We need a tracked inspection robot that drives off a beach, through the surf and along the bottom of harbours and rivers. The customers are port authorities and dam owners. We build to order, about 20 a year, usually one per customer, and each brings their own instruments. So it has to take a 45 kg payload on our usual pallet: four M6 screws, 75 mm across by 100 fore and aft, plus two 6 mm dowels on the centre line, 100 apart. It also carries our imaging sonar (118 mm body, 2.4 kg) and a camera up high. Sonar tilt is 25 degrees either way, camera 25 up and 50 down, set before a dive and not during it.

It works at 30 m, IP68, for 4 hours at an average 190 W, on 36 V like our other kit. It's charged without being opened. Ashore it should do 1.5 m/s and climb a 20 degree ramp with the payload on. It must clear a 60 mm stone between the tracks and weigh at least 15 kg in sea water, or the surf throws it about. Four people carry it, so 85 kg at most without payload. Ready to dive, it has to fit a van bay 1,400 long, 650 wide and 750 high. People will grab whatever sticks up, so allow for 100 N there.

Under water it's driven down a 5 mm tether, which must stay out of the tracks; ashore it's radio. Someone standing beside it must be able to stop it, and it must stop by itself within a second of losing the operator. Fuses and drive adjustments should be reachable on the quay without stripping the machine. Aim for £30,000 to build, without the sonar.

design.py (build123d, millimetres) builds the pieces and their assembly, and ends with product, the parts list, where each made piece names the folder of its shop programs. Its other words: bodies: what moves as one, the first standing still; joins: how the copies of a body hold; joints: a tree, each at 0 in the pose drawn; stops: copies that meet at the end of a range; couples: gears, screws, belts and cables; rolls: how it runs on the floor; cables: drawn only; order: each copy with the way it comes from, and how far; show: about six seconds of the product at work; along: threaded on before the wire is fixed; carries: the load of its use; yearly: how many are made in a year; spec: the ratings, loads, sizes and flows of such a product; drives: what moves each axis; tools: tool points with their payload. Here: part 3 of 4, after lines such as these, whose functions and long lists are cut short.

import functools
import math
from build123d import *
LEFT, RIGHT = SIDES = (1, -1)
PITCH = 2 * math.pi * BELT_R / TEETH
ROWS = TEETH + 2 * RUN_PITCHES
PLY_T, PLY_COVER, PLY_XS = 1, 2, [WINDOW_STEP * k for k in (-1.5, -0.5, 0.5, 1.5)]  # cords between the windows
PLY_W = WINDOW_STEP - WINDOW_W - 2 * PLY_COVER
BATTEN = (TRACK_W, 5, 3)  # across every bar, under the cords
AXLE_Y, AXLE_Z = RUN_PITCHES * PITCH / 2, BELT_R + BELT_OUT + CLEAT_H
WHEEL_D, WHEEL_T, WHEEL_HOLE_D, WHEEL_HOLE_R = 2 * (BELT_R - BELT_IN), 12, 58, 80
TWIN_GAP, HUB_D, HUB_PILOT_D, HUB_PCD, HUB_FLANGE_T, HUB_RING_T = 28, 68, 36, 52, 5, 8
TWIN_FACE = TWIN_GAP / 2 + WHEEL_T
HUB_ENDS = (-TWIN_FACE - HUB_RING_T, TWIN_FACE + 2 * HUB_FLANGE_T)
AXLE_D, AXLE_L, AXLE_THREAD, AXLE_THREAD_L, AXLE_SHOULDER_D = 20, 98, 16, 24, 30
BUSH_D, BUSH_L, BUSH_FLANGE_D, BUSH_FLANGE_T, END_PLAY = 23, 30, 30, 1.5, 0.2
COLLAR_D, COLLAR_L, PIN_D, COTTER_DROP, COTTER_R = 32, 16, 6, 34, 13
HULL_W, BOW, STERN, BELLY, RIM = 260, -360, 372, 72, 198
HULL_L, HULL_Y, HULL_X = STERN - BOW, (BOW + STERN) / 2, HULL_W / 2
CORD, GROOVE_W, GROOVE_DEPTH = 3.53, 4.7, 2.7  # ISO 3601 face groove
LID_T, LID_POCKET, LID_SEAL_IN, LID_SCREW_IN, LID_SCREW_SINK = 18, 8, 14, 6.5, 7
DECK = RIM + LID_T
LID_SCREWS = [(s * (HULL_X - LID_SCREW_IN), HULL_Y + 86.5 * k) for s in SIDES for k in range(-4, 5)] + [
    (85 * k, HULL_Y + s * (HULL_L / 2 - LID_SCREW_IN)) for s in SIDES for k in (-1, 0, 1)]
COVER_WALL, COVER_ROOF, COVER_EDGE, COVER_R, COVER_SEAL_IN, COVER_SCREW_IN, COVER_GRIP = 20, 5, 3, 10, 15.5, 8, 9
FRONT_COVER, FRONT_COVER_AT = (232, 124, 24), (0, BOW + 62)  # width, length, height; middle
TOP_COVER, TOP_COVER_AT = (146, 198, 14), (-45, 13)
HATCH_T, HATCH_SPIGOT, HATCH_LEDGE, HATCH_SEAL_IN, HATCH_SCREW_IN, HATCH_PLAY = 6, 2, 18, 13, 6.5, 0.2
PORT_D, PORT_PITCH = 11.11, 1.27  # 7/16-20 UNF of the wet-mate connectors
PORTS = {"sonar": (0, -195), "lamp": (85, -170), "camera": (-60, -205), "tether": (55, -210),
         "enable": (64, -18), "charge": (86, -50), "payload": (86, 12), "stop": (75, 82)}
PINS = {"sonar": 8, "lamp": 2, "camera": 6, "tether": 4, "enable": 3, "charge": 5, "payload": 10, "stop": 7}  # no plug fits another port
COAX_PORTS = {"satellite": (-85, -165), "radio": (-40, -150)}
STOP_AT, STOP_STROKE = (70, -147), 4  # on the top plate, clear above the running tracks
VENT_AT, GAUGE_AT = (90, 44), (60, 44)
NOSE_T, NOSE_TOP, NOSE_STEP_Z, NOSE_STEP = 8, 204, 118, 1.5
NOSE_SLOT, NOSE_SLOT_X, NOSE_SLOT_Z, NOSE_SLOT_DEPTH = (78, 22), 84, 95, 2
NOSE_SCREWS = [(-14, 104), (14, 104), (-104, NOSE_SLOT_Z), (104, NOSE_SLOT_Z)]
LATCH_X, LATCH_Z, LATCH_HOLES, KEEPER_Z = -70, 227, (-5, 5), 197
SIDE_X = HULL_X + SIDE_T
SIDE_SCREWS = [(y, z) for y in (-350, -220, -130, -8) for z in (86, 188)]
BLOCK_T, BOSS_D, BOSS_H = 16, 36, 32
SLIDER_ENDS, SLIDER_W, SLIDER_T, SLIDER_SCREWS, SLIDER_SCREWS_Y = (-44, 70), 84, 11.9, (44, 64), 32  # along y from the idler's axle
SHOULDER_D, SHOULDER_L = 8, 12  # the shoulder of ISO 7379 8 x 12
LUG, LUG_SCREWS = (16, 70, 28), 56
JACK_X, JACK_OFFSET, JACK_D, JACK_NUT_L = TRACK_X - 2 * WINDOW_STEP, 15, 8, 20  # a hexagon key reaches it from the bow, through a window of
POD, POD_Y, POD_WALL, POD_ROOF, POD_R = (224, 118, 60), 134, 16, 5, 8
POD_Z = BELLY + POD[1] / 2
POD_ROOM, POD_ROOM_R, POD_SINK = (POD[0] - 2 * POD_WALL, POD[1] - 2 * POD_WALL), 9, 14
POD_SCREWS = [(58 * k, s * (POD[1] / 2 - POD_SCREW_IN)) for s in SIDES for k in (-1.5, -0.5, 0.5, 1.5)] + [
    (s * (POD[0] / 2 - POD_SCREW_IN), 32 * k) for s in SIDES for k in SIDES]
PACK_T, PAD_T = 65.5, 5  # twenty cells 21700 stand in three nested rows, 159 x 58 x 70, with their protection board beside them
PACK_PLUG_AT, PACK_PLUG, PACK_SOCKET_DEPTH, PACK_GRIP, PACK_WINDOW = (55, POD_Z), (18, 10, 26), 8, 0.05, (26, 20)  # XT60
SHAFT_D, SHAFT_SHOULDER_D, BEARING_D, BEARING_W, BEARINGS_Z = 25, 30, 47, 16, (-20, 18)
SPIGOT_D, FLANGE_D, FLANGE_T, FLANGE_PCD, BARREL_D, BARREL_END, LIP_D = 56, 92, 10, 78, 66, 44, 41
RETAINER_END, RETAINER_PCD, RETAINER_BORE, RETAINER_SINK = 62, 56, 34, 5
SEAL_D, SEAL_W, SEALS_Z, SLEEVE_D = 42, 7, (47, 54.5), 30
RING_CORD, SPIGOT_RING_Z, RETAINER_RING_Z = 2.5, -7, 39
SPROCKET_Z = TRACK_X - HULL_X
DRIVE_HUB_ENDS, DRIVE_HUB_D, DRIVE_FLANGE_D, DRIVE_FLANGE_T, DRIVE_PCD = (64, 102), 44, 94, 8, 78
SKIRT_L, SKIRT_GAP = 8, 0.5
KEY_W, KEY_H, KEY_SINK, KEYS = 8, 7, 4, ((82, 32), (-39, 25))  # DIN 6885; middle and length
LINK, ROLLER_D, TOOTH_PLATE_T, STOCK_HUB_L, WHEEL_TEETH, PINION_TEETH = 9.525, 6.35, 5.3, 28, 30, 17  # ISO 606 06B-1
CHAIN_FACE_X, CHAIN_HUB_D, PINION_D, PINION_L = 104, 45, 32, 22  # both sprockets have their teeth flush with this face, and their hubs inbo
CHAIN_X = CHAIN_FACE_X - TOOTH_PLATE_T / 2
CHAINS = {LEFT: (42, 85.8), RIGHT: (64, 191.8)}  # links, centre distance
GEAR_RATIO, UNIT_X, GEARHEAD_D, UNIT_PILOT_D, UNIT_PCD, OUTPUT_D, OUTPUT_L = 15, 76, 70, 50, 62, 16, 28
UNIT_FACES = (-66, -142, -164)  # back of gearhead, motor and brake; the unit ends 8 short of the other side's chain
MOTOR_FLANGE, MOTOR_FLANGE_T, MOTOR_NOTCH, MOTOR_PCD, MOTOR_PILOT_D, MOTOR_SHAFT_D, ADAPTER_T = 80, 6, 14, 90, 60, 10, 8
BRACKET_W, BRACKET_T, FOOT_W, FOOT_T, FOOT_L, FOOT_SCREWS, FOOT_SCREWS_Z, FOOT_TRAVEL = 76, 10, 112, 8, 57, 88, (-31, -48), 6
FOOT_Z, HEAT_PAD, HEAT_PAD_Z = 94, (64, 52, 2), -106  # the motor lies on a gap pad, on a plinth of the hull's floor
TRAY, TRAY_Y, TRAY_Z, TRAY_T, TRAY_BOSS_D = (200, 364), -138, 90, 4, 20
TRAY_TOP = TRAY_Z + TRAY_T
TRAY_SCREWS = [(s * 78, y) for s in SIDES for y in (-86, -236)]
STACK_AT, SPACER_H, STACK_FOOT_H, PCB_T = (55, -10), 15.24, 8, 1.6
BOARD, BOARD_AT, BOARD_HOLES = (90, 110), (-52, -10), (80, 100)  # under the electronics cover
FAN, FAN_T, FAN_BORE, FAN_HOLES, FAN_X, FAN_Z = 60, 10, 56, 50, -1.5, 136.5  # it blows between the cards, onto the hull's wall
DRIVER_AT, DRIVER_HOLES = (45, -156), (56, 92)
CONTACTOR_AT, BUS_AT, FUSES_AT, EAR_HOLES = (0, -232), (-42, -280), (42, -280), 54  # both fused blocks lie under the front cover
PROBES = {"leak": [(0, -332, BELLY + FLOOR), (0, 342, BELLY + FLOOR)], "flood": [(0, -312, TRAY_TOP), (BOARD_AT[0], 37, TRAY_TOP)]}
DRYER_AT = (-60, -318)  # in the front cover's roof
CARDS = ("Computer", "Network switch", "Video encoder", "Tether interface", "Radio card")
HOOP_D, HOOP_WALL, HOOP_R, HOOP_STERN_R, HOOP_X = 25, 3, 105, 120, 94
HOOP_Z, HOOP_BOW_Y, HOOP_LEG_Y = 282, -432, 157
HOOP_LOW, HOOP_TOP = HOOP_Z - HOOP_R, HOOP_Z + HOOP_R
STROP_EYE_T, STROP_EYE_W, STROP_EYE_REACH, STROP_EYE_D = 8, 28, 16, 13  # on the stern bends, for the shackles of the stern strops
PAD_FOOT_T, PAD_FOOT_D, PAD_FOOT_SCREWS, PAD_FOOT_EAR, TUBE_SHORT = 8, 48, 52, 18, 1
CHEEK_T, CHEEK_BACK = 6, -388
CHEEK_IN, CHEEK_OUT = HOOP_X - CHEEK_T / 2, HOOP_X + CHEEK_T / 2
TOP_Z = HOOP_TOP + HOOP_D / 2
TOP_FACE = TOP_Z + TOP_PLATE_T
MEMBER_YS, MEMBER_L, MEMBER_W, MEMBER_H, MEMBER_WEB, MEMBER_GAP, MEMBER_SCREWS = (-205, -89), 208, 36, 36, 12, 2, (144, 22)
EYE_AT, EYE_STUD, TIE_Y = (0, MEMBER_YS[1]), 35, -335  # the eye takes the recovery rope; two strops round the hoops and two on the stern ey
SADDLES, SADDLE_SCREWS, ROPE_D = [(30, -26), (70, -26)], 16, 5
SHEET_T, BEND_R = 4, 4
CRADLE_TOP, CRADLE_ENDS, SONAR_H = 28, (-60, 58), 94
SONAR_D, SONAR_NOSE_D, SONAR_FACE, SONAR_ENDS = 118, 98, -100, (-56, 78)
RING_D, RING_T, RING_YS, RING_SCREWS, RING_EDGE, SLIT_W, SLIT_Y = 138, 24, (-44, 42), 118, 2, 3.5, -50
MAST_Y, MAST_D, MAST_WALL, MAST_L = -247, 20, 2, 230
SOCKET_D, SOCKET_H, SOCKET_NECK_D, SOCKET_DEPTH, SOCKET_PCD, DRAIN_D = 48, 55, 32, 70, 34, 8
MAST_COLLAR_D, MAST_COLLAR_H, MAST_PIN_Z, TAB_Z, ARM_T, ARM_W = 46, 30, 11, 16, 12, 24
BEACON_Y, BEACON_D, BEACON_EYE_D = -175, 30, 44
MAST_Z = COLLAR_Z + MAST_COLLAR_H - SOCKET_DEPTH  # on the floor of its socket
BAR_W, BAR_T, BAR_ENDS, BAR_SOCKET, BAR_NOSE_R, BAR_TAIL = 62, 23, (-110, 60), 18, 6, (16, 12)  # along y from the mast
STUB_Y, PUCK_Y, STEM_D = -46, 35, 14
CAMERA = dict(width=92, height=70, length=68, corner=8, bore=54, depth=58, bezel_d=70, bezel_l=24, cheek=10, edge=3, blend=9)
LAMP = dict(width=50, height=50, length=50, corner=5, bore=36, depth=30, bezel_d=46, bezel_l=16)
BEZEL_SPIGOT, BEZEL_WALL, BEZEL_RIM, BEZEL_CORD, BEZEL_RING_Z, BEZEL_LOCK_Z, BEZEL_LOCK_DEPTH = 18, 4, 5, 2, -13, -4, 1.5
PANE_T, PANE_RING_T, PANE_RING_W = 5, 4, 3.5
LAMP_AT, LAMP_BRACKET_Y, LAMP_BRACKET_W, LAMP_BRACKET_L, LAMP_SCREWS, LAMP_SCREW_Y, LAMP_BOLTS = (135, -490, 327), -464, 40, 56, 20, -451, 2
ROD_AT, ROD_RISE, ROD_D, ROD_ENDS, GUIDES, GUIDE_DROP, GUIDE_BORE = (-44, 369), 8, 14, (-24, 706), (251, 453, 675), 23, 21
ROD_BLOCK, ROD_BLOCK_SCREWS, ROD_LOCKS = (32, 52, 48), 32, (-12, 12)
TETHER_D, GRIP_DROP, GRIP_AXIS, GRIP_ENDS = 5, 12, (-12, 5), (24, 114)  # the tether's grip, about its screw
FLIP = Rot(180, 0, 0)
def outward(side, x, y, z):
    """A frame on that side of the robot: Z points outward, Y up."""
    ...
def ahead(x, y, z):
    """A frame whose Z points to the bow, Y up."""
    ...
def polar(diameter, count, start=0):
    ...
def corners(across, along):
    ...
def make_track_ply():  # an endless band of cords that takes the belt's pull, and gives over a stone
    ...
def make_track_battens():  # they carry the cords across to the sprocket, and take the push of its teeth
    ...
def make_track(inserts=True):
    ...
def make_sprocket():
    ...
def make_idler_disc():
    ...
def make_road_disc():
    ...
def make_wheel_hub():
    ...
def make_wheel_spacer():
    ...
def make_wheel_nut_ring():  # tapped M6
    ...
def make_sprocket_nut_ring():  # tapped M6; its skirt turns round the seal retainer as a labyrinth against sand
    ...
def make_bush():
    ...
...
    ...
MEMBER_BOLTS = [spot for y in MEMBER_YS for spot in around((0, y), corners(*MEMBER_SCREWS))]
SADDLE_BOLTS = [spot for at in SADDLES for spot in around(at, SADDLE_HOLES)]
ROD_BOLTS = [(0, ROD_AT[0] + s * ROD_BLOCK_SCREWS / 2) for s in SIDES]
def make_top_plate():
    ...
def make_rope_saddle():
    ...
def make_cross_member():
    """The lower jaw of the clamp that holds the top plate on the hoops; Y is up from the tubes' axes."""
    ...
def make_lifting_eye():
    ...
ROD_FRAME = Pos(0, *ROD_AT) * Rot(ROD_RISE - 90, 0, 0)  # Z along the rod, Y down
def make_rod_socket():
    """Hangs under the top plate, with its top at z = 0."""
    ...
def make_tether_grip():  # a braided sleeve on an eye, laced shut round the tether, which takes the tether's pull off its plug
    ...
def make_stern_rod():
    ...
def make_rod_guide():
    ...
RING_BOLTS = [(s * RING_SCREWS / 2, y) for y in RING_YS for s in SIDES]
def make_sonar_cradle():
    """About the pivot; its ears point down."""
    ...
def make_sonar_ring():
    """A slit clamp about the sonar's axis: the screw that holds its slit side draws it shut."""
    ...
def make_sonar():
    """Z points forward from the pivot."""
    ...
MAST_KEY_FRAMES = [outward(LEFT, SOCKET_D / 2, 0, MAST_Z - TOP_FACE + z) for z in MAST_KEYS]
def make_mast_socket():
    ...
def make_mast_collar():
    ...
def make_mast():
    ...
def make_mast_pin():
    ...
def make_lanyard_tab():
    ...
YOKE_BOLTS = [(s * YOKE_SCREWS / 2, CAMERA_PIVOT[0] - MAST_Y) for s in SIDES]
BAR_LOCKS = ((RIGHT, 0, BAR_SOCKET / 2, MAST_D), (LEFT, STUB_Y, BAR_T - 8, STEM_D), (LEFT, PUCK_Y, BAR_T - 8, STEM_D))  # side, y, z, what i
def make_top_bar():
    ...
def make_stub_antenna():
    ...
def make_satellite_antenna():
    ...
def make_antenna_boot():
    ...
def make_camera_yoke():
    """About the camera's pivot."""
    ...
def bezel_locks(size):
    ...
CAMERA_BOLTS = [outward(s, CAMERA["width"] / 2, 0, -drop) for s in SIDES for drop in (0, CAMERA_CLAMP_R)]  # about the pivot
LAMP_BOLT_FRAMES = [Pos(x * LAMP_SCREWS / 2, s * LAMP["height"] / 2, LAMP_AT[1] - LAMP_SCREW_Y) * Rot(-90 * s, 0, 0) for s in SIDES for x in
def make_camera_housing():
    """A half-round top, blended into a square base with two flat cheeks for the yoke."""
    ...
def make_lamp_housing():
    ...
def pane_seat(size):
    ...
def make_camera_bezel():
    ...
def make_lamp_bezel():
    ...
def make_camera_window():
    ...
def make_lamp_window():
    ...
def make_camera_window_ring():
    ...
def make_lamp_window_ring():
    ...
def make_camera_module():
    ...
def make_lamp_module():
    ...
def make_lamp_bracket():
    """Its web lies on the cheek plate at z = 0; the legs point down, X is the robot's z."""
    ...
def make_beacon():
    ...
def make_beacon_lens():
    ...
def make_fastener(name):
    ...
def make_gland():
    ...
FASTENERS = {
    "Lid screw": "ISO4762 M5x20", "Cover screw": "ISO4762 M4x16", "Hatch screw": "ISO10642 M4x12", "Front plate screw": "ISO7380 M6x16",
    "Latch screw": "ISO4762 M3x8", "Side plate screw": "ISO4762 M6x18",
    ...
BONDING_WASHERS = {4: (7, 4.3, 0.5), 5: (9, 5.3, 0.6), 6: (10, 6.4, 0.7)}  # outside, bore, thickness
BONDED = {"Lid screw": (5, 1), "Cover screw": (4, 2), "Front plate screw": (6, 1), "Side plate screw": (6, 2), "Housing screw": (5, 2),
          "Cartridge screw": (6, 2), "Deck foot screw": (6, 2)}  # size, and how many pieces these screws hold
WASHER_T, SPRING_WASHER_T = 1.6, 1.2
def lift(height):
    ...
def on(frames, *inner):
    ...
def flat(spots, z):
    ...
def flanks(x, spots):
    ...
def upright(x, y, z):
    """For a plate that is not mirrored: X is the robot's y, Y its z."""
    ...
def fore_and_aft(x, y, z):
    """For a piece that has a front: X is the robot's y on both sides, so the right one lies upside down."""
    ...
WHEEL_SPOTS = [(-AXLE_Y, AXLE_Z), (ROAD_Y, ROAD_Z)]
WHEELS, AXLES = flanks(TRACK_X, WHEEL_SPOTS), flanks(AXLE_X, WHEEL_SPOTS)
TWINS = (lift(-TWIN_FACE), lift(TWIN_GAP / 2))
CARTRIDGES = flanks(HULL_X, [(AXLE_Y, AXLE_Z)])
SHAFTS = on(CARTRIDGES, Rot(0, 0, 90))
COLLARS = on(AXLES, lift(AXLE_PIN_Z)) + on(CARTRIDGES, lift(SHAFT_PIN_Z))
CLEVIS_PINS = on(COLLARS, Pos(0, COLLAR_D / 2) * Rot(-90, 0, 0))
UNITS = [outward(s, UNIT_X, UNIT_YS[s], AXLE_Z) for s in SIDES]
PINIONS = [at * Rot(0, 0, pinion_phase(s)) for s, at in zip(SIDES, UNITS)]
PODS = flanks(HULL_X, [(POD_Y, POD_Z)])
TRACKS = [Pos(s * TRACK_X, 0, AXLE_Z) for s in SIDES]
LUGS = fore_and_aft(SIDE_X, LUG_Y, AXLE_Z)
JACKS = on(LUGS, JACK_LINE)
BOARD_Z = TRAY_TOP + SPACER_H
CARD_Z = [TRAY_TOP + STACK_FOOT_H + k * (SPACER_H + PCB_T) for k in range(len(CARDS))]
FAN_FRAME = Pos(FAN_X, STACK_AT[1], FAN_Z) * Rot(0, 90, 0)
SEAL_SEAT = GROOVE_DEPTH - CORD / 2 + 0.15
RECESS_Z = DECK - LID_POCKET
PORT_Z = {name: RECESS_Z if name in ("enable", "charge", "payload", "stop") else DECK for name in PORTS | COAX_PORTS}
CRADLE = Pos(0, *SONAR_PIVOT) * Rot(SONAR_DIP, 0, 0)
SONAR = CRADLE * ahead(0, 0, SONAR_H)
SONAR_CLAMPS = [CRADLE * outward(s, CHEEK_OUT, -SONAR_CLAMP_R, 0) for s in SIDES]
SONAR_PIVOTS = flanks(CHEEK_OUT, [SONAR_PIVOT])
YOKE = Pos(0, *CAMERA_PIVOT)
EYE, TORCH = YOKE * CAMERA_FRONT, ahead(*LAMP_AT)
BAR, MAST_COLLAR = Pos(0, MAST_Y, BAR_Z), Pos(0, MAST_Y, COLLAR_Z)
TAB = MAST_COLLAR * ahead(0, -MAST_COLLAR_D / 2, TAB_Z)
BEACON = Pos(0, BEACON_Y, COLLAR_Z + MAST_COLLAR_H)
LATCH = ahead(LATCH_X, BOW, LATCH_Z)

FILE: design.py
SOCKETS = {name: [Pos(*at, PORT_Z[name])] for name, at in (PORTS | COAX_PORTS).items()}  # on the deck, then at the lead's other end
SOCKETS["lamp"].append(TORCH * lift(-LAMP["length"]) * FLIP)
SOCKETS["sonar"].append(SONAR * lift(-SONAR_ENDS[1]) * FLIP)
SOCKET_NAMES = {name: f"Bulkhead socket, {count} pins" for name, count in PINS.items()}
PLUG_NAMES = {"sonar": "Plug, 8 pins", "lamp": "Plug, 2 pins", "camera": "Plug, 6 pins", "tether": "Tether plug", "enable": "Enable plug",
              "charge": "Blanking plug, 5 pins", "payload": "Blanking plug, 10 pins", "stop": "Plug, 7 pins"}
STOP = Pos(*STOP_AT, TOP_FACE)
GRIP = outward(LEFT, ROD_BLOCK[0] / 2, ROD_AT[0], TOP_Z - GRIP_DROP)
GLAND = EYE * lift(-CAMERA["length"]) * FLIP

PLACES = {
    "Hull": [lift(BELLY)],
    "Lid seal": [Pos(0, HULL_Y, RIM - SEAL_SEAT)],
    "Deck lid": [lift(RIM)],
    "Lid screw": flat(LID_SCREWS, DECK - LID_SCREW_SINK),
    "Front cover": [Pos(*FRONT_COVER_AT, DECK)],
    "Front cover seal": [Pos(*FRONT_COVER_AT, DECK + SEAL_SEAT)],
    "Electronics cover": [Pos(*TOP_COVER_AT, DECK)],
    "Electronics cover seal": [Pos(*TOP_COVER_AT, DECK + SEAL_SEAT)],
    "Cover screw": flat(cover_screws(FRONT_COVER, FRONT_COVER_AT) + cover_screws(TOP_COVER, TOP_COVER_AT), DECK + COVER_GRIP),
    "Drive hatch": [lift(DECK)],
    "Hatch seal": [lift(DECK - HATCH_T - SEAL_SEAT)],
    "Hatch screw": flat(HATCH_SCREWS, DECK),
    "Front plate": [ahead(0, BOW, BELLY)],
    "Front plate screw": [ahead(x, BOW - NOSE_T + NOSE_SLOT_DEPTH, z) for x, z in NOSE_SCREWS],
    "Latch": [LATCH],
    "Latch screw": [LATCH * Pos(0, k, 2) for k in LATCH_HOLES],
    "Latch keeper": [ahead(LATCH_X, BOW - NOSE_T, KEEPER_Z)],
    **{names[port]: SOCKETS[port] for port in PORTS for names in (SOCKET_NAMES, PLUG_NAMES)},
    **{name: [SOCKETS[port][0] for port in COAX_PORTS] for name in ("Coaxial socket", "Coaxial plug")},
    "Stop button base": [STOP],
    "Stop button": [STOP],
    "Vent plug": [Pos(*VENT_AT, RECESS_Z)],
    "Depth sensor": [Pos(*GAUGE_AT, RECESS_Z)],
    "Side plate": [upright(HULL_X, 0, BELLY), upright(-SIDE_X, 0, BELLY)],
    "Side plate screw": flanks(SIDE_X, SIDE_SCREWS),
    "Tension block": fore_and_aft(SIDE_X, *WHEEL_SPOTS[0]),
    "Slide screw": flanks(SIDE_X + SHOULDER_L, SLIDER_BOLTS),
    "Road block": flanks(SIDE_X, WHEEL_SPOTS[1:]),
    "Road block washer": flanks(SIDE_X + BLOCK_T, ROAD_BOLTS),
    "Road block screw": flanks(SIDE_X + BLOCK_T + WASHER_T, ROAD_BOLTS),
    "Jack lug": LUGS,
    "Lug screw": flanks(SIDE_X + LUG[2], LUG_BOLTS),
    "Jack screw": on(JACKS, lift(LUG[0] / 2)),
    "Jack nut": on(JACKS, lift(-LUG[0] / 2 - END_PLAY) * FLIP),
    "Jack lock screw": on(LUGS, JACK_LOCK),
    "Anode": ANODES,
    "Anode screw": on(ANODE_BOLTS, lift(7)),
    "Battery": fore_and_aft(HULL_X - POD_SINK, POD_Y, POD_Z),
    "Battery plug": on(flanks(HULL_X - POD_SINK, [PACK_PLUG_AT]), FLIP),
    "Battery pad": on(PODS, lift(PACK_T - POD_SINK)),
    "Battery housing": PODS,
    "Housing seal": on(PODS, lift(SEAL_SEAT)),
    "Housing screw": on(PODS, *flat(POD_SCREWS, POD[2])),
    "Track": TRACKS,
    "Track ply": on(TRACKS, *[Pos(x, 0, 0) for x in PLY_XS]),
    "Track cross battens": TRACKS,
    "Axle": AXLES,
    "Axle collar": COLLARS,
    "Clevis pin": CLEVIS_PINS,
    "Ring cotter": CLEVIS_PINS,
    "Wheel hub": WHEELS,
    "Bush": on(WHEELS, lift(HUB_ENDS[1]), lift(HUB_ENDS[0]) * FLIP),
    "Idler disc": on(WHEELS[0::2], *TWINS),
    "Road disc": on(WHEELS[1::2], *TWINS),
    "Wheel spacer": on(WHEELS, lift(-TWIN_GAP / 2)),
    "Wheel nut ring": on(WHEELS, lift(HUB_ENDS[0])),
    "Wheel screw": on(on(WHEELS, lift(TWIN_FACE + HUB_FLANGE_T)), *polar(HUB_PCD, 6)),
    "Cartridge": CARTRIDGES,
    "Cartridge seal": on(CARTRIDGES, lift(SPIGOT_RING_Z)),
    "Cartridge screw": on(on(CARTRIDGES, lift(FLANGE_T)), *polar(FLANGE_PCD, 6)),
    "Bearing outer ring": on(CARTRIDGES, *map(lift, BEARINGS_Z)),
    "Bearing inner ring": on(CARTRIDGES, *map(lift, BEARINGS_Z)),
    "Seal retainer": CARTRIDGES,
    "Retainer seal": on(CARTRIDGES, lift(RETAINER_RING_Z)),
    "Retainer screw": on(on(CARTRIDGES, lift(RETAINER_END - RETAINER_SINK)), *polar(RETAINER_PCD, 4, 45)),
    "Pressure seal": on(CARTRIDGES, lift(SEALS_Z[0])),
    "Excluder seal": on(CARTRIDGES, lift(SEALS_Z[1])),
    "Output shaft": SHAFTS,
    "Seal sleeve": SHAFTS,
    "Hub key": SHAFTS,
    "Drive hub": SHAFTS,
    "Sprocket": on(SHAFTS, lift(SPROCKET_Z - WHEEL_T / 2)),
    "Sprocket nut ring": on(SHAFTS, lift(DRIVE_HUB_ENDS[0] - SKIRT_L)),
    "Sprocket screw": on(on(SHAFTS, lift(SPROCKET_Z + WHEEL_T / 2 + DRIVE_FLANGE_T)), *polar(DRIVE_PCD, 6)),
    "Shaft spacer": SHAFTS,
    "Chain wheel key": SHAFTS,
    "Chain wheel": SHAFTS,
    "Chain wheel set screw": on(SHAFTS, CHAIN_WHEEL_LOCK * lift(6)),
    "Short chain": [upright(CHAIN_X, AXLE_Y, AXLE_Z)],
    "Long chain": [upright(-CHAIN_X, AXLE_Y, AXLE_Z)],
    "Pinion": PINIONS,
    "Pinion set screw": on(PINIONS, PINION_LOCK * lift(8)),
    "Gearhead output": PINIONS,
    "Gearhead": UNITS,
    "Gearhead input": UNITS,
    "Motor screw": on(on(UNITS, lift(UNIT_FACES[0] - MOTOR_FLANGE_T) * FLIP), *polar(MOTOR_PCD, 4, 45)),
    "Motor stator": UNITS,
    "Motor rotor": UNITS,
    "Brake": UNITS,
    "Encoder": UNITS,
    "Heat pad": [Pos(*top) for top in PLINTHS],
    "Motor bracket": UNITS,
    "Gearhead screw": on(on(UNITS, lift(BRACKET_T)), *polar(UNIT_PCD, 4, 45)),
    "Bracket washer": flat(BRACKET_SCREWS, FOOT_Z + FOOT_T),
    "Bracket screw": flat(BRACKET_SCREWS, FOOT_Z + FOOT_T + WASHER_T),
    "Tray": [lift(TRAY_Z)],
    "Tray screw": flat(TRAY_SCREWS, TRAY_TOP),
    "Board spacer": flat(BOARD_POSTS, TRAY_TOP) + [at for z in CARD_Z[1:] for at in flat(STACK_POSTS, z - SPACER_H)],
    "Short spacer": flat(STACK_POSTS, TRAY_TOP),
    "Power board": [Pos(*BOARD_AT, BOARD_Z)],

    **{card: [Pos(*STACK_AT, z)] for card, z in zip(CARDS, CARD_Z)},
    "Board screw": flat(BOARD_POSTS, BOARD_Z + PCB_T) + flat(STACK_POSTS, CARD_Z[-1] + PCB_T),
    "Fan bracket": [FAN_FRAME],
    "Fan": [FAN_FRAME],
    "Fan screw": on([FAN_FRAME], *flat(corners(FAN_HOLES, FAN_HOLES), FAN_T - 4)),
    "Motor controller": [Pos(s * DRIVER_AT[0], DRIVER_AT[1], TRAY_TOP) for s in SIDES],
    "Contactor": [Pos(*CONTACTOR_AT, TRAY_TOP)],
    "Bus block": [Pos(*BUS_AT, TRAY_TOP)],
    "Fuse block": [Pos(*FUSES_AT, TRAY_TOP)],
    "Module screw": flat(MODULE_SCREWS, TRAY_TOP + 4),
    "Leak probe": [Pos(*spot) for spots in PROBES.values() for spot in spots],
    "Desiccant": [Pos(*DRYER_AT, DECK + FRONT_COVER[2] - COVER_ROOF) * FLIP],
    "Hoop": [upright(s * HOOP_X, 0, 0) for s in SIDES],
    "Hoop foot": [at for s in SIDES for at in (ahead(s * HOOP_X, BOW - NOSE_T, HOOP_LOW), Pos(s * HOOP_X, HOOP_LEG_Y, DECK) * Rot(0, 0, 90))],
    "Cheek plate": [upright(s * HOOP_X - CHEEK_T / 2, HOOP_BOW_Y, HOOP_Z) for s in SIDES],
    "Strop eye": [upright(s * HOOP_X - STROP_EYE_T / 2, HOOP_LEG_Y - HOOP_STERN_R, HOOP_TOP - HOOP_STERN_R) * Rot(0, 0, 45) for s in SIDES],
    "Bow foot screw": [ahead(x, BOW - NOSE_T - PAD_FOOT_T, z) for x, z in BOW_FOOT_SCREWS],
    "Deck foot screw": flat(DECK_FOOT_SCREWS, DECK + PAD_FOOT_T),
    "Top plate": [lift(TOP_Z)],
    "Cross member": [ahead(0, y, HOOP_TOP) for y in MEMBER_YS],
    "Clamp screw": flat(MEMBER_BOLTS, TOP_FACE),
    "Lifting eye": [Pos(*EYE_AT, TOP_FACE)],
    "Eye washer": [Pos(*EYE_AT, TOP_Z - z) * FLIP for z in (0, MEMBER_GAP + MEMBER_WEB)],
    "Eye nut": [Pos(*EYE_AT, TOP_Z - 2 * MEMBER_GAP - MEMBER_WEB) * FLIP],
    "Rope saddle": flat(SADDLES, TOP_FACE),
    "Saddle screw": flat(SADDLE_BOLTS, TOP_FACE + 1),
    "Rod socket": [Pos(0, ROD_AT[0], TOP_Z)],
    "Rod socket screw": flat(ROD_BOLTS, TOP_FACE),
    "Stern rod": [ROD_FRAME],
    "Rod set screw": [ROD_FRAME * Pos(ROD_D / 2 + 8, 0, z) * Rot(0, 90, 0) for z in ROD_LOCKS],
    "Rod guide": [ROD_FRAME * lift(z) for z in GUIDES],
    "Tether grip": [GRIP],
    "Grip screw": [GRIP * lift(2)],
    "Sonar cradle": [CRADLE],
    "Sonar ring": [CRADLE * ahead(0, y, SONAR_H) for y in RING_YS],
    "Ring screw": [CRADLE * at * FLIP for at in flat(RING_BOLTS, CRADLE_TOP - SHEET_T)],
    "Sonar": [SONAR],
    "Sonar pivot screw": SONAR_PIVOTS,
    "Sonar pivot nut": on(SONAR_PIVOTS, lift(-CHEEK_T - SHEET_T) * FLIP),
    "Sonar clamp washer": SONAR_CLAMPS,
    "Sonar clamp screw": on(SONAR_CLAMPS, lift(WASHER_T)),
    "Sonar clamp nut": on(SONAR_CLAMPS, lift(-CHEEK_T - SHEET_T) * FLIP),
    "Mast socket": [Pos(0, MAST_Y, TOP_FACE)],
    "Mast screw": on([Pos(0, MAST_Y, TOP_Z) * FLIP], *polar(SOCKET_PCD, 4, 45)),
    "Mast key screw": on([Pos(0, MAST_Y, TOP_FACE)], *MAST_KEY_FRAMES),
    "Mast collar": [MAST_COLLAR],
    "Mast": [Pos(0, MAST_Y, MAST_Z)],
    "Mast pin": [MAST_COLLAR * outward(LEFT, MAST_COLLAR_D / 2, 0, MAST_PIN_Z) * Rot(0, 0, 90)],
    "Lanyard tab": [TAB],
    "Tab screw": [TAB * lift(1)],
    "Beacon": [BEACON],
    "Beacon lens": [BEACON],
    "Beacon set screw": [BEACON * ahead(0, BEACON_D / 2 + 6, -ARM_T / 2) * FLIP],
    "Top bar": [BAR],
    "Bar set screw": [BAR * outward(side, d / 2 + 8, y, z) for side, y, z, d in BAR_LOCKS[:2]],
    "Antenna screw": [BAR * outward(side, d / 2 + 25, y, z) for side, y, z, d in BAR_LOCKS[2:]],
    "Stub antenna": [BAR * Pos(0, STUB_Y, BAR_T)],
    "Satellite antenna": [BAR * Pos(0, PUCK_Y, BAR_T)],
    "Antenna boot": [BAR * Pos(0, PUCK_Y, BAR_T)],
    "Camera yoke": [YOKE],
    "Yoke screw, thread lock": [BAR * at * FLIP for at in flat(YOKE_BOLTS, -SHEET_T)],
    "Camera housing": [EYE],
    "Camera module": [EYE],
    "Camera bezel": [EYE],
    "Camera seal": [EYE * lift(BEZEL_RING_Z)],
    "Camera window": [EYE * lift(pane_seat(CAMERA)[1])],
    "Camera window ring": [EYE * lift(CAMERA["bezel_l"] - PANE_RING_T)],
    "Camera gland": [GLAND],
    "Camera spring washer": on(on([YOKE], *CAMERA_BOLTS), lift(SHEET_T)),
    "Camera screw": on(on([YOKE], *CAMERA_BOLTS), lift(SHEET_T + SPRING_WASHER_T)),
    "Bezel set screw": [frame * at * lift(size["bore"] / 2 - BEZEL_LOCK_DEPTH + 8 - size["height"] / 2)
                        for frame, size in ((EYE, CAMERA), (TORCH, LAMP)) for at in bezel_locks(size)],
    "Lamp bracket": [Pos(CHEEK_OUT, LAMP_BRACKET_Y, LAMP_AT[2]) * Rot(0, -90, 0)],
    "Lamp bracket screw": [outward(LEFT, CHEEK_OUT + SHEET_T, y, z) for y, z in LAMP_BRACKET_BOLTS],
    "Lamp housing": [TORCH],
    "Lamp module": [TORCH],
    "Lamp bezel": [TORCH],
    "Lamp seal": [TORCH * lift(BEZEL_RING_Z)],
    "Lamp window": [TORCH * lift(pane_seat(LAMP)[1])],
    "Lamp window ring": [TORCH * lift(LAMP["bezel_l"] - PANE_RING_T)],
    "Lamp screw": on(on([TORCH], *LAMP_BOLT_FRAMES), lift(SHEET_T)),
}
WASHER_UNDER = {}  # copy of a screw: copy of its bonding washer
for screw, (size, held) in BONDED.items():
    washers = PLACES.setdefault(f"Bonding washer M{size}", [])
    for k in range(0, len(PLACES[screw]), len(PLACES[screw]) // held):
        washers.append(PLACES[screw][k])
        PLACES[screw][k] = PLACES[screw][k] * lift(BONDING_WASHERS[size][2])
        WASHER_UNDER[f"{screw}-{k + 1}"] = f"Bonding washer M{size}-{len(washers)}"


def placed(name, piece=None):
    piece = piece or make_fastener(FASTENERS[name])
    return [at * piece for at in PLACES[name]]


if __name__ == "__main__":
    assembly = Compound(children=[
        *placed("Hull", make_hull()),  # Hull
        *placed("Lid seal", face_seal(*LID_SEAL)),  # Lid seal
        *placed("Deck lid", make_deck_lid()),  # Deck lid
        *placed("Lid screw"),  # Lid screw
        *placed("Front cover", make_front_cover()),  # Front cover
        *placed("Front cover seal", face_seal(*cover_seal(FRONT_COVER))),  # Front cover seal
        *placed("Electronics cover", make_electronics_cover()),  # Electronics cover
        *placed("Electronics cover seal", face_seal(*cover_seal(TOP_COVER))),  # Electronics cover seal
        *placed("Cover screw"),  # Cover screw
        *placed("Drive hatch", make_drive_hatch()),  # Drive hatch
        *placed("Hatch seal", make_hatch_seal()),  # Hatch seal
        *placed("Hatch screw"),  # Hatch screw
        *placed("Bonding washer M4", plain_ring(*BONDING_WASHERS[4])),  # Bonding washer M4
        *placed("Bonding washer M5", plain_ring(*BONDING_WASHERS[5])),  # Bonding washer M5
        *placed("Bonding washer M6", plain_ring(*BONDING_WASHERS[6])),  # Bonding washer M6
        *placed("Front plate", make_front_plate()),  # Front plate
        *placed("Front plate screw"),  # Front plate screw
        *placed("Latch", make_latch()),  # Latch
        *placed("Latch screw"),  # Latch screw
        *placed("Latch keeper", make_latch_keeper()),  # Latch keeper
        *placed("Bulkhead socket, 2 pins", make_bulkhead_socket()),  # Bulkhead socket, 2 pins
        *placed("Bulkhead socket, 3 pins", make_bulkhead_socket()),  # Bulkhead socket, 3 pins
        *placed("Bulkhead socket, 4 pins", make_bulkhead_socket()),  # Bulkhead socket, 4 pins
        *placed("Bulkhead socket, 5 pins", make_bulkhead_socket()),  # Bulkhead socket, 5 pins
        *placed("Bulkhead socket, 6 pins", make_bulkhead_socket()),  # Bulkhead socket, 6 pins
        *placed("Bulkhead socket, 7 pins", make_bulkhead_socket()),  # Bulkhead socket, 7 pins
        *placed("Bulkhead socket, 8 pins", make_bulkhead_socket()),  # Bulkhead socket, 8 pins
        *placed("Bulkhead socket, 10 pins", make_bulkhead_socket()),  # Bulkhead socket, 10 pins
        *placed("Coaxial socket", make_bulkhead_socket(COAX_THREAD)),  # Coaxial socket
        *placed("Plug, 2 pins", make_plug()),  # Plug, 2 pins
        *placed("Plug, 6 pins", make_plug()),  # Plug, 6 pins
        *placed("Plug, 7 pins", make_plug()),  # Plug, 7 pins
        *placed("Plug, 8 pins", make_plug()),  # Plug, 8 pins
        *placed("Tether plug", make_plug(diameter=TETHER_PLUG_D)),  # Tether plug
        *placed("Coaxial plug", make_plug(diameter=COAX_PLUG_D, thread=COAX_THREAD)),  # Coaxial plug
        *placed("Enable plug", make_plug(BLIND_PLUG_TOP)),  # Enable plug
        *placed("Blanking plug, 5 pins", make_plug(BLIND_PLUG_TOP)),  # Blanking plug, 5 pins
        *placed("Blanking plug, 10 pins", make_plug(BLIND_PLUG_TOP)),  # Blanking plug, 10 pins
        *placed("Stop button base", make_stop_base()),  # Stop button base
        *placed("Stop button", make_stop_button()),  # Stop button
        *placed("Vent plug", make_vent_plug()),  # Vent plug
        *placed("Depth sensor", make_depth_sensor()),  # Depth sensor
        *placed("Side plate", make_side_plate()),  # Side plate
        *placed("Side plate screw"),  # Side plate screw
        *placed("Tension block", make_tension_block()),  # Tension block
        *placed("Slide screw", make_slide_screw()),  # Slide screw
        *placed("Road block", make_road_block()),  # Road block
        *placed("Road block washer"),  # Road block washer
        *placed("Road block screw"),  # Road block screw
        *placed("Jack lug", make_jack_lug()),  # Jack lug
        *placed("Lug screw"),  # Lug screw
        *placed("Jack screw"),  # Jack screw
        *placed("Jack nut"),  # Jack nut
        *placed("Jack lock screw"),  # Jack lock screw
        *placed("Anode", make_anode()),  # Anode
        *placed("Anode screw"),  # Anode screw
        *placed("Battery", make_battery()),  # Battery
        *placed("Battery plug", make_battery_plug()),  # Battery plug
        *placed("Battery pad", make_battery_pad()),  # Battery pad
        *placed("Battery housing", make_battery_housing()),  # Battery housing
        *placed("Housing seal", face_seal(*POD_SEAL)),  # Housing seal
        *placed("Housing screw"),  # Housing screw
        *placed("Track", make_track()),  # Track
        *placed("Track ply", make_track_ply()),  # Track ply
        *placed("Track cross battens", make_track_battens()),  # Track cross battens
        *placed("Axle", make_axle()),  # Axle
        *placed("Axle collar", make_axle_collar()),  # Axle collar
        *placed("Clevis pin", make_clevis_pin()),  # Clevis pin
        *placed("Ring cotter", make_ring_cotter()),  # Ring cotter
        *placed("Wheel hub", make_wheel_hub()),  # Wheel hub
        *placed("Bush", make_bush()),  # Bush
        *placed("Idler disc", make_idler_disc()),  # Idler disc
        *placed("Road disc", make_road_disc()),  # Road disc
        *placed("Wheel spacer", make_wheel_spacer()),  # Wheel spacer
        *placed("Wheel nut ring", make_wheel_nut_ring()),  # Wheel nut ring
        *placed("Wheel screw"),  # Wheel screw
        *placed("Cartridge", make_cartridge()),  # Cartridge
        *placed("Cartridge seal", o_ring(52, RING_CORD)),  # Cartridge seal
        *placed("Cartridge screw"),  # Cartridge screw
        *placed("Bearing outer ring", plain_ring(BEARING_D, 32.6, BEARING_W)),  # Bearing outer ring
        *placed("Bearing inner ring", plain_ring(32, SHAFT_D, BEARING_W)),  # Bearing inner ring
        *placed("Seal retainer", make_seal_retainer()),  # Seal retainer
        *placed("Retainer seal", o_ring(43, RING_CORD)),  # Retainer seal
        *placed("Retainer screw"),  # Retainer screw
        *placed("Pressure seal", make_shaft_seal()),  # Pressure seal
        *placed("Excluder seal", make_shaft_seal()),  # Excluder seal
        *placed("Output shaft", make_output_shaft()),  # Output shaft
        *placed("Seal sleeve", make_seal_sleeve()),  # Seal sleeve
        *placed("Hub key", make_key(*KEYS[0])),  # Hub key
        *placed("Drive hub", make_drive_hub()),  # Drive hub
        *placed("Sprocket", make_sprocket()),  # Sprocket
        *placed("Sprocket nut ring", make_sprocket_nut_ring()),  # Sprocket nut ring
        *placed("Sprocket screw"),  # Sprocket screw
        *placed("Shaft spacer", make_shaft_spacer()),  # Shaft spacer
        *placed("Chain wheel key", make_key(*KEYS[1])),  # Chain wheel key
        *placed("Chain wheel", make_chain_wheel()),  # Chain wheel
        *placed("Chain wheel set screw"),  # Chain wheel set screw
        *placed("Short chain", make_chain(LEFT)),  # Short chain
        *placed("Long chain", make_chain(RIGHT)),  # Long chain
        *placed("Pinion", make_pinion()),  # Pinion
        *placed("Pinion set screw"),  # Pinion set screw
        *placed("Gearhead output", make_gearhead_output()),  # Gearhead output
        *placed("Gearhead", make_gearhead()),  # Gearhead
        *placed("Gearhead input", make_gearhead_input()),  # Gearhead input
        *placed("Motor screw"),  # Motor screw
        *placed("Motor stator", make_motor_stator()),  # Motor stator
        *placed("Motor rotor", make_motor_rotor()),  # Motor rotor
        *placed("Brake", make_brake()),  # Brake
        *placed("Encoder", make_encoder()),  # Encoder
        *placed("Heat pad", make_heat_pad()),  # Heat pad
        *placed("Motor bracket", make_motor_bracket()),  # Motor bracket
        *placed("Gearhead screw"),  # Gearhead screw
        *placed("Bracket washer"),  # Bracket washer
        *placed("Bracket screw"),  # Bracket screw
        *placed("Tray", make_tray()),  # Tray
        *placed("Tray screw"),  # Tray screw
        *placed("Board spacer", make_spacer(SPACER_H)),  # Board spacer
        *placed("Short spacer", make_spacer(STACK_FOOT_H)),  # Short spacer
        *placed("Power board", make_power_board()),  # Power board
        *placed("Computer", make_computer()),  # Computer
        *placed("Network switch", make_card((0, 0, 18, 18, 2), (34, 0, 20, 64, 13))),  # Network switch
        *placed("Video encoder", make_card((0, 10, 22, 22, 3), (26, -10, 12, 20, 2))),  # Video encoder
        *placed("Tether interface", make_card((0, 14, 36, 26, 11), (26, -14, 16, 16, 8))),  # Tether interface
        *placed("Radio card", make_card((14, 8, 34, 30, 5), (-22, 8, 17, 22, 3))),  # Radio card
        *placed("Board screw"),  # Board screw
        *placed("Fan bracket", make_fan_bracket()),  # Fan bracket
        *placed("Fan", make_fan()),  # Fan
        *placed("Fan screw"),  # Fan screw
        *placed("Motor controller", make_motor_controller()),  # Motor controller
        *placed("Contactor", make_contactor()),  # Contactor
        *placed("Bus block", make_bus_block()),  # Bus block
        *placed("Fuse block", make_fuse_block()),  # Fuse block
        *placed("Module screw"),  # Module screw
        *placed("Leak probe", make_leak_probe()),  # Leak probe
        *placed("Desiccant", make_desiccant()),  # Desiccant
        *placed("Hoop", make_hoop()),  # Hoop
        *placed("Hoop foot", make_hoop_foot()),  # Hoop foot
        *placed("Cheek plate", make_cheek_plate()),  # Cheek plate
        *placed("Strop eye", make_strop_eye()),  # Strop eye
        *placed("Bow foot screw"),  # Bow foot screw
        *placed("Deck foot screw"),  # Deck foot screw
        *placed("Top plate", make_top_plate()),  # Top plate
        *placed("Cross member", make_cross_member()),  # Cross member
        *placed("Clamp screw"),  # Clamp screw
        *placed("Lifting eye", make_lifting_eye()),  # Lifting eye
        *placed("Eye washer"),  # Eye washer
        *placed("Eye nut"),  # Eye nut
        *placed("Rope saddle", make_rope_saddle()),  # Rope saddle
        *placed("Saddle screw"),  # Saddle screw
        *placed("Rod socket", make_rod_socket()),  # Rod socket
        *placed("Rod socket screw"),  # Rod socket screw
        *placed("Stern rod", make_stern_rod()),  # Stern rod
        *placed("Rod set screw"),  # Rod set screw
        *placed("Rod guide", make_rod_guide()),  # Rod guide
        *placed("Tether grip", make_tether_grip()),  # Tether grip
        *placed("Grip screw"),  # Grip screw
        *placed("Sonar cradle", make_sonar_cradle()),  # Sonar cradle
        *placed("Sonar ring", make_sonar_ring()),  # Sonar ring
        *placed("Ring screw"),  # Ring screw
        *placed("Sonar", make_sonar()),  # Sonar
        *placed("Sonar pivot screw"),  # Sonar pivot screw
        *placed("Sonar pivot nut"),  # Sonar pivot nut
        *placed("Sonar clamp washer"),  # Sonar clamp washer
        *placed("Sonar clamp screw"),  # Sonar clamp screw
        *placed("Sonar clamp nut"),  # Sonar clamp nut
        *placed("Mast socket", make_mast_socket()),  # Mast socket
        *placed("Mast screw"),  # Mast screw
        *placed("Mast key screw"),  # Mast key screw
        *placed("Mast collar", make_mast_collar()),  # Mast collar
        *placed("Mast", make_mast()),  # Mast
        *placed("Mast pin", make_mast_pin()),  # Mast pin
        *placed("Lanyard tab", make_lanyard_tab()),  # Lanyard tab
        *placed("Tab screw"),  # Tab screw
        *placed("Beacon", make_beacon()),  # Beacon
        *placed("Beacon lens", make_beacon_lens()),  # Beacon lens
        *placed("Beacon set screw"),  # Beacon set screw
        *placed("Top bar", make_top_bar()),  # Top bar
        *placed("Bar set screw"),  # Bar set screw
        *placed("Antenna screw"),  # Antenna screw
        *placed("Stub antenna", make_stub_antenna()),  # Stub antenna
        *placed("Satellite antenna", make_satellite_antenna()),  # Satellite antenna
        *placed("Antenna boot", make_antenna_boot()),  # Antenna boot
        *placed("Camera yoke", make_camera_yoke()),  # Camera yoke
        *placed("Yoke screw, thread lock"),  # Yoke screw, thread lock
        *placed("Camera housing", make_camera_housing()),  # Camera housing
        *placed("Camera module", make_camera_module()),  # Camera module
        *placed("Camera bezel", make_camera_bezel()),  # Camera bezel
        *placed("Camera seal", o_ring(CAMERA["bore"] - 1.6 * BEZEL_CORD, BEZEL_CORD)),  # Camera seal
        *placed("Camera window", make_camera_window()),  # Camera window
        *placed("Camera window ring", make_camera_window_ring()),  # Camera window ring
        *placed("Camera gland", make_gland()),  # Camera gland
        *placed("Camera spring washer", plain_ring(11, 5.3, SPRING_WASHER_T)),  # Camera spring washer
        *placed("Camera screw"),  # Camera screw
        *placed("Bezel set screw"),  # Bezel set screw
        *placed("Lamp bracket", make_lamp_bracket()),  # Lamp bracket
        *placed("Lamp bracket screw"),  # Lamp bracket screw
        *placed("Lamp housing", make_lamp_housing()),  # Lamp housing
        *placed("Lamp module", make_lamp_module()),  # Lamp module
        *placed("Lamp bezel", make_lamp_bezel()),  # Lamp bezel
        *placed("Lamp seal", o_ring(LAMP["bore"] - 1.6 * BEZEL_CORD, BEZEL_CORD)),  # Lamp seal
        *placed("Lamp window", make_lamp_window()),  # Lamp window
        *placed("Lamp window ring", make_lamp_window_ring()),  # Lamp window ring
        *placed("Lamp screw"),  # Lamp screw
    ])


# ---------------------------------------------------------------- the product
ALU, SHEET_ALU, STAINLESS, ACETAL = "aluminium 6061-T6", "aluminium 5052-H32", "stainless steel 316", "acetal (POM)"
BLACK, BROWN, PLASTIC, RUBBER, BRIGHT = "#1b1a1c anodised aluminium", "#2a1c20 anodised aluminium", "#171717 plastic", "black rubber", "stainless steel"

MADE = {
    (ALU, BLACK): ["Hull", "Deck lid", "Front cover", "Electronics cover", "Drive hatch", "Side plate", "Tension block", "Road block", "Jack lug",
                   "Battery housing", "Wheel nut ring", "Sprocket nut ring", "Cartridge", "Seal retainer", "Cheek plate", "Cross member",
                   "Rod socket", "Mast collar", "Top bar", "Camera housing", "Camera bezel", "Lamp housing", "Lamp bezel"],
    (ALU, BROWN): ["Front plate", "Wheel hub", "Drive hub", "Hoop", "Hoop foot", "Strop eye", "Top plate", "Mast socket", "Mast"],
    (ALU, "aluminium"): ["Motor bracket"],
    (SHEET_ALU, "aluminium"): ["Tray", "Fan bracket"],
    (SHEET_ALU, BLACK): ["Sonar cradle", "Camera yoke", "Lamp bracket"],
    (STAINLESS, BRIGHT): ["Axle", "Axle collar", "Output shaft", "Seal sleeve", "Shaft spacer", "Camera window ring", "Lamp window ring"],
    (ACETAL, PLASTIC): ["Sprocket", "Idler disc", "Road disc", "Wheel spacer", "Sonar ring"],
    ("acrylic", "clear"): ["Camera window", "Lamp window"],
    ("rubber EPDM", RUBBER): ["Track"],
    ("FR4", "green plastic"): ["Power board"],
}


def thread(male, d, pitch, start, end):
    """A thread along Z, or between two points."""
    start, end = [(0, 0, v) if isinstance(v, (int, float)) else tuple(v) for v in (start, end)]
    return {"male": male, "d": d, "pitch": pitch, "from": start, "to": end}


def bought(name, material, finish, grams=None, *threads):
    return {"bought": name, "material": material, "finish": finish, **({"grams": grams} if grams else {}), **({"threads": threads} if threads else {})}


# At the sprocket: 1.91 N m x 15 x 30 / 17 x 0.89 = 45 N m rated, at 136 rpm. The chain pulls 1.0 kN then, and 2.2 kN at the peak of 100 N m.
GEARBOX = "planetary gearbox 70 mm, 15:1, 44 N m and 70 peak, output on tapered rollers for 3 kN radial"
MOTOR = "brushless motor 36 V 720 W 3600 rpm, with Hall sensors, thermistor, 2 N m spring brake and 500-line encoder sunk in the brake"
# The cords are the track's spring: they stretch 1 % at 2 kN, and are set to 200 N. A rock under the ground run, with the payload on, raises that
# to 1.1 kN, and a stone of 20 carried round a wheel to 1.6 kN. The outer bearing takes 2.4 times both strands: 7.8 kN.
BEARING = "double-row angular contact ball bearing 3005-2RS, 25 x 47 x 16, 11 kN static"
STOP_BUTTON = "free-flooding latching stop button for 10 bar, mushroom 40, magnet and two potted opening reed contacts 3 A, 7/16-20, with moulded lead of 0.5 m"
STROBE = "xenon strobe beacon with its own cell and water switch"
PLUG_KINDS = {"tether": "slim in-line plug", "enable": "shorting plug 10 A", "charge": "blanking plug", "payload": "blanking plug"}
PORT_THREAD = thread(True, PORT_D, PORT_PITCH, 0, -10)
BOUGHT = {
    **{name: bought(f"O-ring NBR 70, cord {CORD}, {size}", "rubber NBR", RUBBER) for name, size in (
        ("Lid seal", "vulcanised to a bore of 570"), ("Front cover seal", "AS568-261"), ("Electronics cover seal", "AS568-260"),
        ("Hatch seal", "AS568-271"), ("Housing seal", "AS568-261"))},
    **{name: bought(f"ORING {size}", "rubber NBR", RUBBER) for name, size in (
        ("Cartridge seal", "52x2.5"), ("Retainer seal", "43x2.5"), ("Camera seal", "50x2"), ("Lamp seal", "32x2"))},
    **{name: bought(size, STAINLESS, BRIGHT) for name, size in FASTENERS.items()},
    "Jack screw": bought("socket cap screw M8 x 80, threaded to the head", STAINLESS, BRIGHT, None, thread(True, JACK_D, 1.25, 0, -80)),
    "Latch": bought("stainless draw latch 16 x 50", STAINLESS, BRIGHT),
    "Latch keeper": bought("mushroom-head keeper stud M4 x 7", STAINLESS, BRIGHT, None, thread(True, 4, 0.7, 0, -7)),
    **{f"Bonding washer M{size}": bought(f"serrated safety washer for M{size}, {outside} x {thickness}", STAINLESS, BRIGHT)
       for size, (outside, _, thickness) in BONDING_WASHERS.items()},
    "Slide screw": bought(f"shoulder screw ISO 7379, {SHOULDER_D} x {SHOULDER_L}", STAINLESS, BRIGHT, None, thread(True, 6, 1, -SHOULDER_L - 11, -SHOULDER_L)),
    **{SOCKET_NAMES[port]: bought(f"wet-mate bulkhead connector 7/16-20, {count} pins, with O-ring", STAINLESS, BRIGHT, 45,
                                  PORT_THREAD, thread(True, SOCKET_THREAD, 1.5, 7, 20)) for port, count in PINS.items()},
    **{PLUG_NAMES[port]: bought(f"wet-mate {PLUG_KINDS.get(port, 'in-line plug')}, {count} pins, with locking sleeve", ACETAL, PLASTIC, 25,
                                thread(False, SOCKET_THREAD, 1.5, 9, 20)) for port, count in PINS.items()},
    "Coaxial socket": bought("subsea coaxial bulkhead connector 50 ohm 3 GHz, 7/16-20, with O-ring", STAINLESS, BRIGHT, 30,
                             PORT_THREAD, thread(True, COAX_THREAD, 0.75, 7, 20)),
    "Coaxial plug": bought("subsea coaxial plug 50 ohm 3 GHz, with locking sleeve", STAINLESS, "blackened steel", 15, thread(False, COAX_THREAD, 0.75, 9, 20)),
    "Stop button base": bought(STOP_BUTTON, STAINLESS, "yellow paint", 110, PORT_THREAD),
    "Stop button": bought(STOP_BUTTON, ACETAL, "red plastic", 20),
    "Vent plug": bought("pressure relief vent and vacuum test plug 7/16-20, with O-ring", STAINLESS, BRIGHT, 30, PORT_THREAD),
    "Depth sensor": bought("depth and temperature sensor 10 bar, 5 V, 7/16-20, with O-ring", STAINLESS, BRIGHT, 25, PORT_THREAD),
    "Anode": bought("zinc anode 68 x 24 x 12", "zinc", "zinc"),
    "Battery": bought("potted lithium-ion battery 36 V 11 Ah 400 Wh, 10S2P 21700, with protection board, thermistor, 30 A fuse "
                      "and run input of 1 megohm, on above 3 V and off under 2 V or open", "ABS", "#1f4f9f plastic", 2100),
    "Battery plug": bought("right-angled battery plug XT60 with signal pin, 30 A", "PA6", "yellow plastic", 10),
    "Battery pad": bought("self-adhesive foam pad 180 x 74 x 5", "foam", "dark grey plastic"),
    "Track ply": bought(f"endless polyester cord band {PLY_W} x {PLY_T} x {ROWS * PITCH:.0f}, 1 % at 500 N, 5 kN at break, dipped for rubber", "fabric", RUBBER),
    "Track cross battens": bought(f"set of {ROWS} pultruded glass-fibre flat bars {BATTEN[1]} x {BATTEN[2]} x {BATTEN[0]}, primed for rubber",
                                  "PA6-GF30", PLASTIC, 425),
    "Clevis pin": bought("clevis pin 6 x 38 with cross hole", STAINLESS, BRIGHT),
    "Ring cotter": bought("ring cotter 26, wire 1.5", STAINLESS, BRIGHT),
    "Bush": bought(f"flanged plain bearing {AXLE_D} x {BUSH_D} x {BUSH_L + BUSH_FLANGE_T}, with solid lubricant, for salt water", ACETAL, "dark grey plastic"),
    "Bearing outer ring": bought(BEARING, "bearing steel 100Cr6", "steel", 75),
    "Bearing inner ring": bought(BEARING, "bearing steel 100Cr6", "steel", 35),
    "Pressure seal": bought("spring-loaded PTFE rotary shaft seal 30 x 42 x 7, 10 bar", "rubber FKM", "white plastic"),
    "Excluder seal": bought("rotary shaft pressure seal 30 x 42 x 7 with dust lip, FKM, 10 bar", "rubber FKM", RUBBER),
    "Hub key": bought(f"parallel key DIN 6885 A {KEY_W} x {KEY_H} x {KEYS[0][1]}", STAINLESS, BRIGHT),
    "Chain wheel key": bought(f"parallel key DIN 6885 A {KEY_W} x {KEY_H} x {KEYS[1][1]}", "steel C45", "steel"),
    "Chain wheel": bought(f"sprocket 06B-1, {WHEEL_TEETH} hardened teeth, hub turned to {CHAIN_HUB_D}, bore {SHAFT_D} with keyway and set screw",
                          "steel C45", "blackened steel", None,
                          thread(False, 5, 0.8, *[(CHAIN_WHEEL_LOCK * lift(z)).position for z in (0.3, 7)])),
    "Pinion": bought(f"sprocket 06B-1, {PINION_TEETH} hardened teeth, hub turned to {PINION_D}, bore {OUTPUT_D} with keyway and set screw",
                     "steel C45", "blackened steel", None,
                     thread(False, 5, 0.8, PINION_LOCK.position, (PINION_LOCK * lift((PINION_D - OUTPUT_D) / 2)).position)),
    "Short chain": bought(f"self-lubricating roller chain 06B-1, {CHAINS[LEFT][0]} links", "steel C45", "steel"),
    "Long chain": bought(f"self-lubricating roller chain 06B-1, {CHAINS[RIGHT][0]} links", "steel C45", "steel"),
    "Gearhead": bought(GEARBOX, "steel C45", "steel", 1050,
                       *[thread(False, 5, 0.8, (at * lift(z)).position, (at * lift(z + depth)).position)
                         for pcd, z, depth in ((UNIT_PCD, 0, -12), (MOTOR_PCD, UNIT_FACES[0], ADAPTER_T)) for at in polar(pcd, 4, 45)]),
    "Gearhead input": bought(GEARBOX, "alloy steel 42CrMo4", "steel", 30),
    "Gearhead output": bought(GEARBOX, "alloy steel 42CrMo4", "steel", 420),
    "Motor stator": bought(MOTOR, ALU, BLACK, 1300),
    "Motor rotor": bought(MOTOR, "steel C45", "steel", 620),
    "Heat pad": bought(f"self-adhesive thermal gap pad {HEAT_PAD[0]} x {HEAT_PAD[1]} x 2.5, 3 W/mK", "silicone", "grey plastic"),
    "Brake": bought(MOTOR, "mild steel S235", "zinc steel", 380),
    "Encoder": bought(MOTOR, "PA6-GF30", PLASTIC, 30),
    **{name: bought(f"hexagon spacer M3 x {height}, male and female", "brass C360", "brass", None, thread(True, 3, 0.5, 0, -5),
                    thread(False, 3, 0.5, height, height - 6)) for name, height in (("Board spacer", SPACER_H), ("Short spacer", STACK_FOOT_H))},
    "Computer": bought("conduction-cooled PC/104 computer with heat spreader, compass, gyro, tilt sensor, fan output and 36 V supply, 10 W", "FR4", "green plastic", 220),
    "Fan": bought(f"ball-bearing fan {FAN} x {FAN} x {FAN_T}, 5 V 1 W, 28 m3/h, with speed signal", "PBT-GF30 V0", PLASTIC, 27),

    "Network switch": bought("PC/104 Ethernet switch card, 5 V 2 W", "FR4", "green plastic", 90),
    "Video encoder": bought("PC/104 video encoder card, 5 V 3 W", "FR4", "green plastic", 80),
    "Tether interface": bought("PC/104 tether modem card, 5 V 3 W", "FR4", "green plastic", 90),
    "Radio card": bought("PC/104 card with 2.4 GHz radio modem and satellite receiver, two coaxial jacks, 5 V 3 W", "FR4", "green plastic", 90),
    "Motor controller": bought("brushless motor controller 36 V, 25 A, 50 A peak, with thermistor input", ALU, "#8a1c1c paint", 380),
    "Contactor": bought("sealed DC contactor 100 A, coil 36 V 4 W", "PA6-GF30 V0", "white plastic", 200),
    "Bus block": bought("two-pole distribution block 80 A, with 7.5 A branch fuse, 10 A charge fuse and blocking diode", "PA6-GF30 V0", "grey plastic", 120),
    "Fuse block": bought("three-way fuse block 58 V with blade fuses of 30, 30 and 3 A", "PA6-GF30 V0", "grey plastic", 70),
    "Leak probe": bought("self-adhesive leak probe", "PA6", "blue plastic", 3),
    "Desiccant": bought("silica gel bag 25 g, on foam tape", "fabric", "white plastic", 25),
    "Lifting eye": bought(f"stainless lifting eye M10 x {EYE_STUD}, ring 75", STAINLESS, BRIGHT, None, thread(True, 10, 1.5, 0, -EYE_STUD)),
    "Rope saddle": bought(f"stainless saddle for a line of {ROPE_D}, holes {SADDLE_SCREWS} apart", STAINLESS, BRIGHT),
    "Stern rod": bought(f"pultruded glass-fibre rod {ROD_D} x 730", "PA6-GF30", PLASTIC, 215),
    "Rod guide": bought(f"ring guide 25 for a rod of {ROD_D}", STAINLESS, "blackened steel"),
    "Tether grip": bought("stainless lace-up cable grip with eye, for 4 to 6 mm, 1.5 kN", STAINLESS, "blackened steel", 15),
    "Sonar": bought("multibeam imaging sonar 900 kHz, 12 to 48 V 20 W, Ethernet", ALU, "#232325 plastic", 2400,
                    thread(False, PORT_D, PORT_PITCH, -SONAR_ENDS[1], 12 - SONAR_ENDS[1])),
    "Mast pin": bought("T-handled screw pin M6 x 50 with cone point", STAINLESS, "#1d2430 paint", None, thread(True, PIN_D, 1, -MAST_COLLAR_D - 4, 12 - MAST_COLLAR_D)),
    "Lanyard tab": bought("lanyard tab", STAINLESS, BRIGHT),
    "Beacon": bought(STROBE, ALU, "#5a4038 paint", 200, thread(True, 50, 1.5, 5, 12)),
    "Beacon lens": bought(STROBE, "PC", "clear", 40, thread(False, 50, 1.5, 5, 12)),
    "Stub antenna": bought("potted radio stub antenna 2.4 GHz, stem 14", "PA6", PLASTIC, 30),
    "Satellite antenna": bought("potted satellite navigation antenna 5 V, stem 14", "PA6", PLASTIC, 60),
    "Antenna boot": bought("flared cable boot 26 x 26, bore 7", "rubber EPDM", RUBBER),
    "Camera module": bought("low-light camera module with LED ring, 12 V 3 W", ALU, "#2a2f34 plastic", 110),
    "Camera spring washer": bought("conical spring washer DIN 6796 for M5", "stainless spring steel 301", BRIGHT),
    "Camera gland": bought("GLAND M12", STAINLESS, "blackened steel"),
    "Lamp module": bought("LED lamp module with reflector, 12 V 5 W", ALU, "aluminium", 50),
}
PIECES = {**{name: {"folder": name.lower().replace(" ", "_"), "material": material, "finish": finish}
             for (material, finish), names in MADE.items() for name in names}, **BOUGHT}
PIECES["Axle"]["threads"] = [thread(True, AXLE_THREAD, 2, -AXLE_THREAD_L, -4)]
PIECES["Road block"]["threads"] = [thread(False, AXLE_THREAD, 2, 0, BOSS_H)]
PIECES["Tension block"]["threads"] = [thread(False, AXLE_THREAD, 2, 0, BOSS_H),
                                      thread(False, JACK_D, 1.25, *[(JACK_LINE * lift(-SLIDER_ENDS[0] - z)).position for z in (0, JACK_NUT_L)])]


def share(name, k=0, of=1):
    """The copies in the k-th of so many equal shares of a piece's places."""
    count = len(PLACES[name]) // of
    return [f"{name}-{k * count + i + 1}" for i in range(count)]


def shares(k, of, *names):
    return [copy for name in names for copy in share(name, k, of)]


def axis_of(copy):
    name, _, number = copy.rpartition("-")
    return Plane(PLACES[name][int(number) - 1]).z_dir


def put(copies, way=1, travel=70):
    """A step: the copies come from their own +Z (1), from their -Z (-1), or from a given direction."""
    way = axis_of(copies[0]) * way if isinstance(way, int) else Vector(way)
    return {"put": copies, "from": [round(v, 5) for v in way], "travel": travel}


def singly(copies, way=1, travel=70):
    return [put([copy], way, travel) for copy in copies]


def screwed(copies, travel=70):
    """Screws, and before them the bonding washers that lie under them."""
    return [put([WASHER_UNDER[copy] for copy in copies if copy in WASHER_UNDER], 1, travel), put(copies, 1, travel)]


def first(copies):
    return {"put": copies}


def laid(copies, how="wound"):  # an O-ring is stretched over its spigot, and a chain is closed by its connecting link
    return {"put": copies, "in_place": how}


def built(group, steps, way, travel=0):
    """A group that is built aside, and comes from one direction or along a path."""
    return [{"group": group, "steps": steps}, put(["@" + group], way, travel) if travel else {"put": ["@" + group], "path": way}]


ABOVE, BELOW, FORE, AFT = (0, 0, 1), (0, 0, -1), (0, -1, 0), (0, 1, 0)
NAMES, CHAIN_COPIES = ("left", "right"), ("Short chain-1", "Long chain-1")


def shaft_steps(k):
    side, name, out = SIDES[k], NAMES[k], (SIDES[k], 0, 0)

    def own(*names):
        return shares(k, 2, *names)

    def lowered(copies):
        return {"put": copies, "path": [[-side * 44, 0, 0], [0, 0, 110]]}

    return [
        {"group": f"{name} shaft", "steps": [
            first(own("Output shaft")), put(shares(2 * k, 4, "Bearing inner ring", "Bearing outer ring"), -1),
            put(shares(2 * k + 1, 4, "Bearing inner ring", "Bearing outer ring"), 1, 110), put(own("Seal sleeve"), 1, 100)]},
        {"group": f"{name} retainer", "steps": [
            first(own("Seal retainer")), laid(own("Retainer seal")), put(own("Pressure seal")), put(own("Excluder seal"))]},
        *built(f"{name} cartridge", [
            first(own("Cartridge")), laid(own("Cartridge seal")), put([f"@{name} shaft"], out, 100), put([f"@{name} retainer"], out, 100),
            put(own("Retainer screw"))], out, 60),
        *screwed(own("Cartridge screw")), lowered(own("Shaft spacer")), put(own("Chain wheel key"), ABOVE), lowered(own("Chain wheel")),
        put(own("Chain wheel set screw")),
    ]


def drive_steps(k):
    name, out = NAMES[k], (SIDES[k], 0, 0)

    def own(*names):
        return shares(k, 2, *names)

    return [
        *built(f"{name} drive unit", [
            first(own("Motor bracket")), put(own("Gearhead", "Gearhead output", "Gearhead input"), -1, 50), put(own("Gearhead screw")),
            put(own("Motor stator", "Motor rotor", "Brake", "Encoder"), -1, 40), put(own("Motor screw"), 1, 110),
            put(own("Pinion")), put(own("Pinion set screw"), 1, 30)], ABOVE, 120),
        put(own("Bracket washer"), 1, 110), put(own("Bracket screw"), 1, 120), laid([CHAIN_COPIES[k]]),
        put(own("Battery"), out), put(own("Battery plug"), 1, 20),
        *built(f"{name} housing", [first(own("Battery housing")), put(own("Battery pad"), -1), put(own("Housing seal"), -1)], out, 60),
        *screwed(own("Housing screw"), 80),
    ]


def pinned(k):
    """The collar of the k-th axle; the last two are the output shafts'."""
    return [put(share("Axle collar", k, 6)), put(share("Clevis pin", k, 6), 1, 45), laid(share("Ring cotter", k, 6), "threaded")]


def wheel_steps(k):
    """Left idler, left road wheel, right idler, right road wheel."""
    discs, out = share(("Idler disc", "Road disc")[k % 2], k // 2, 2), (SIDES[k // 2], 0, 0)
    bushes = share("Bush", k, 4)
    return [
        put(share("Axle", k, 4), 1, 40),
        *built(f"wheel {k + 1}", [
            first(share("Wheel hub", k, 4)), *singly(bushes, 1, 35), put(discs[1:], -1), put(share("Wheel spacer", k, 4), -1),
            put(discs[:1], -1), put(share("Wheel nut ring", k, 4), -1), put(share("Wheel screw", k, 4), 1, 80)], out, 110),
        *pinned(k),
    ]
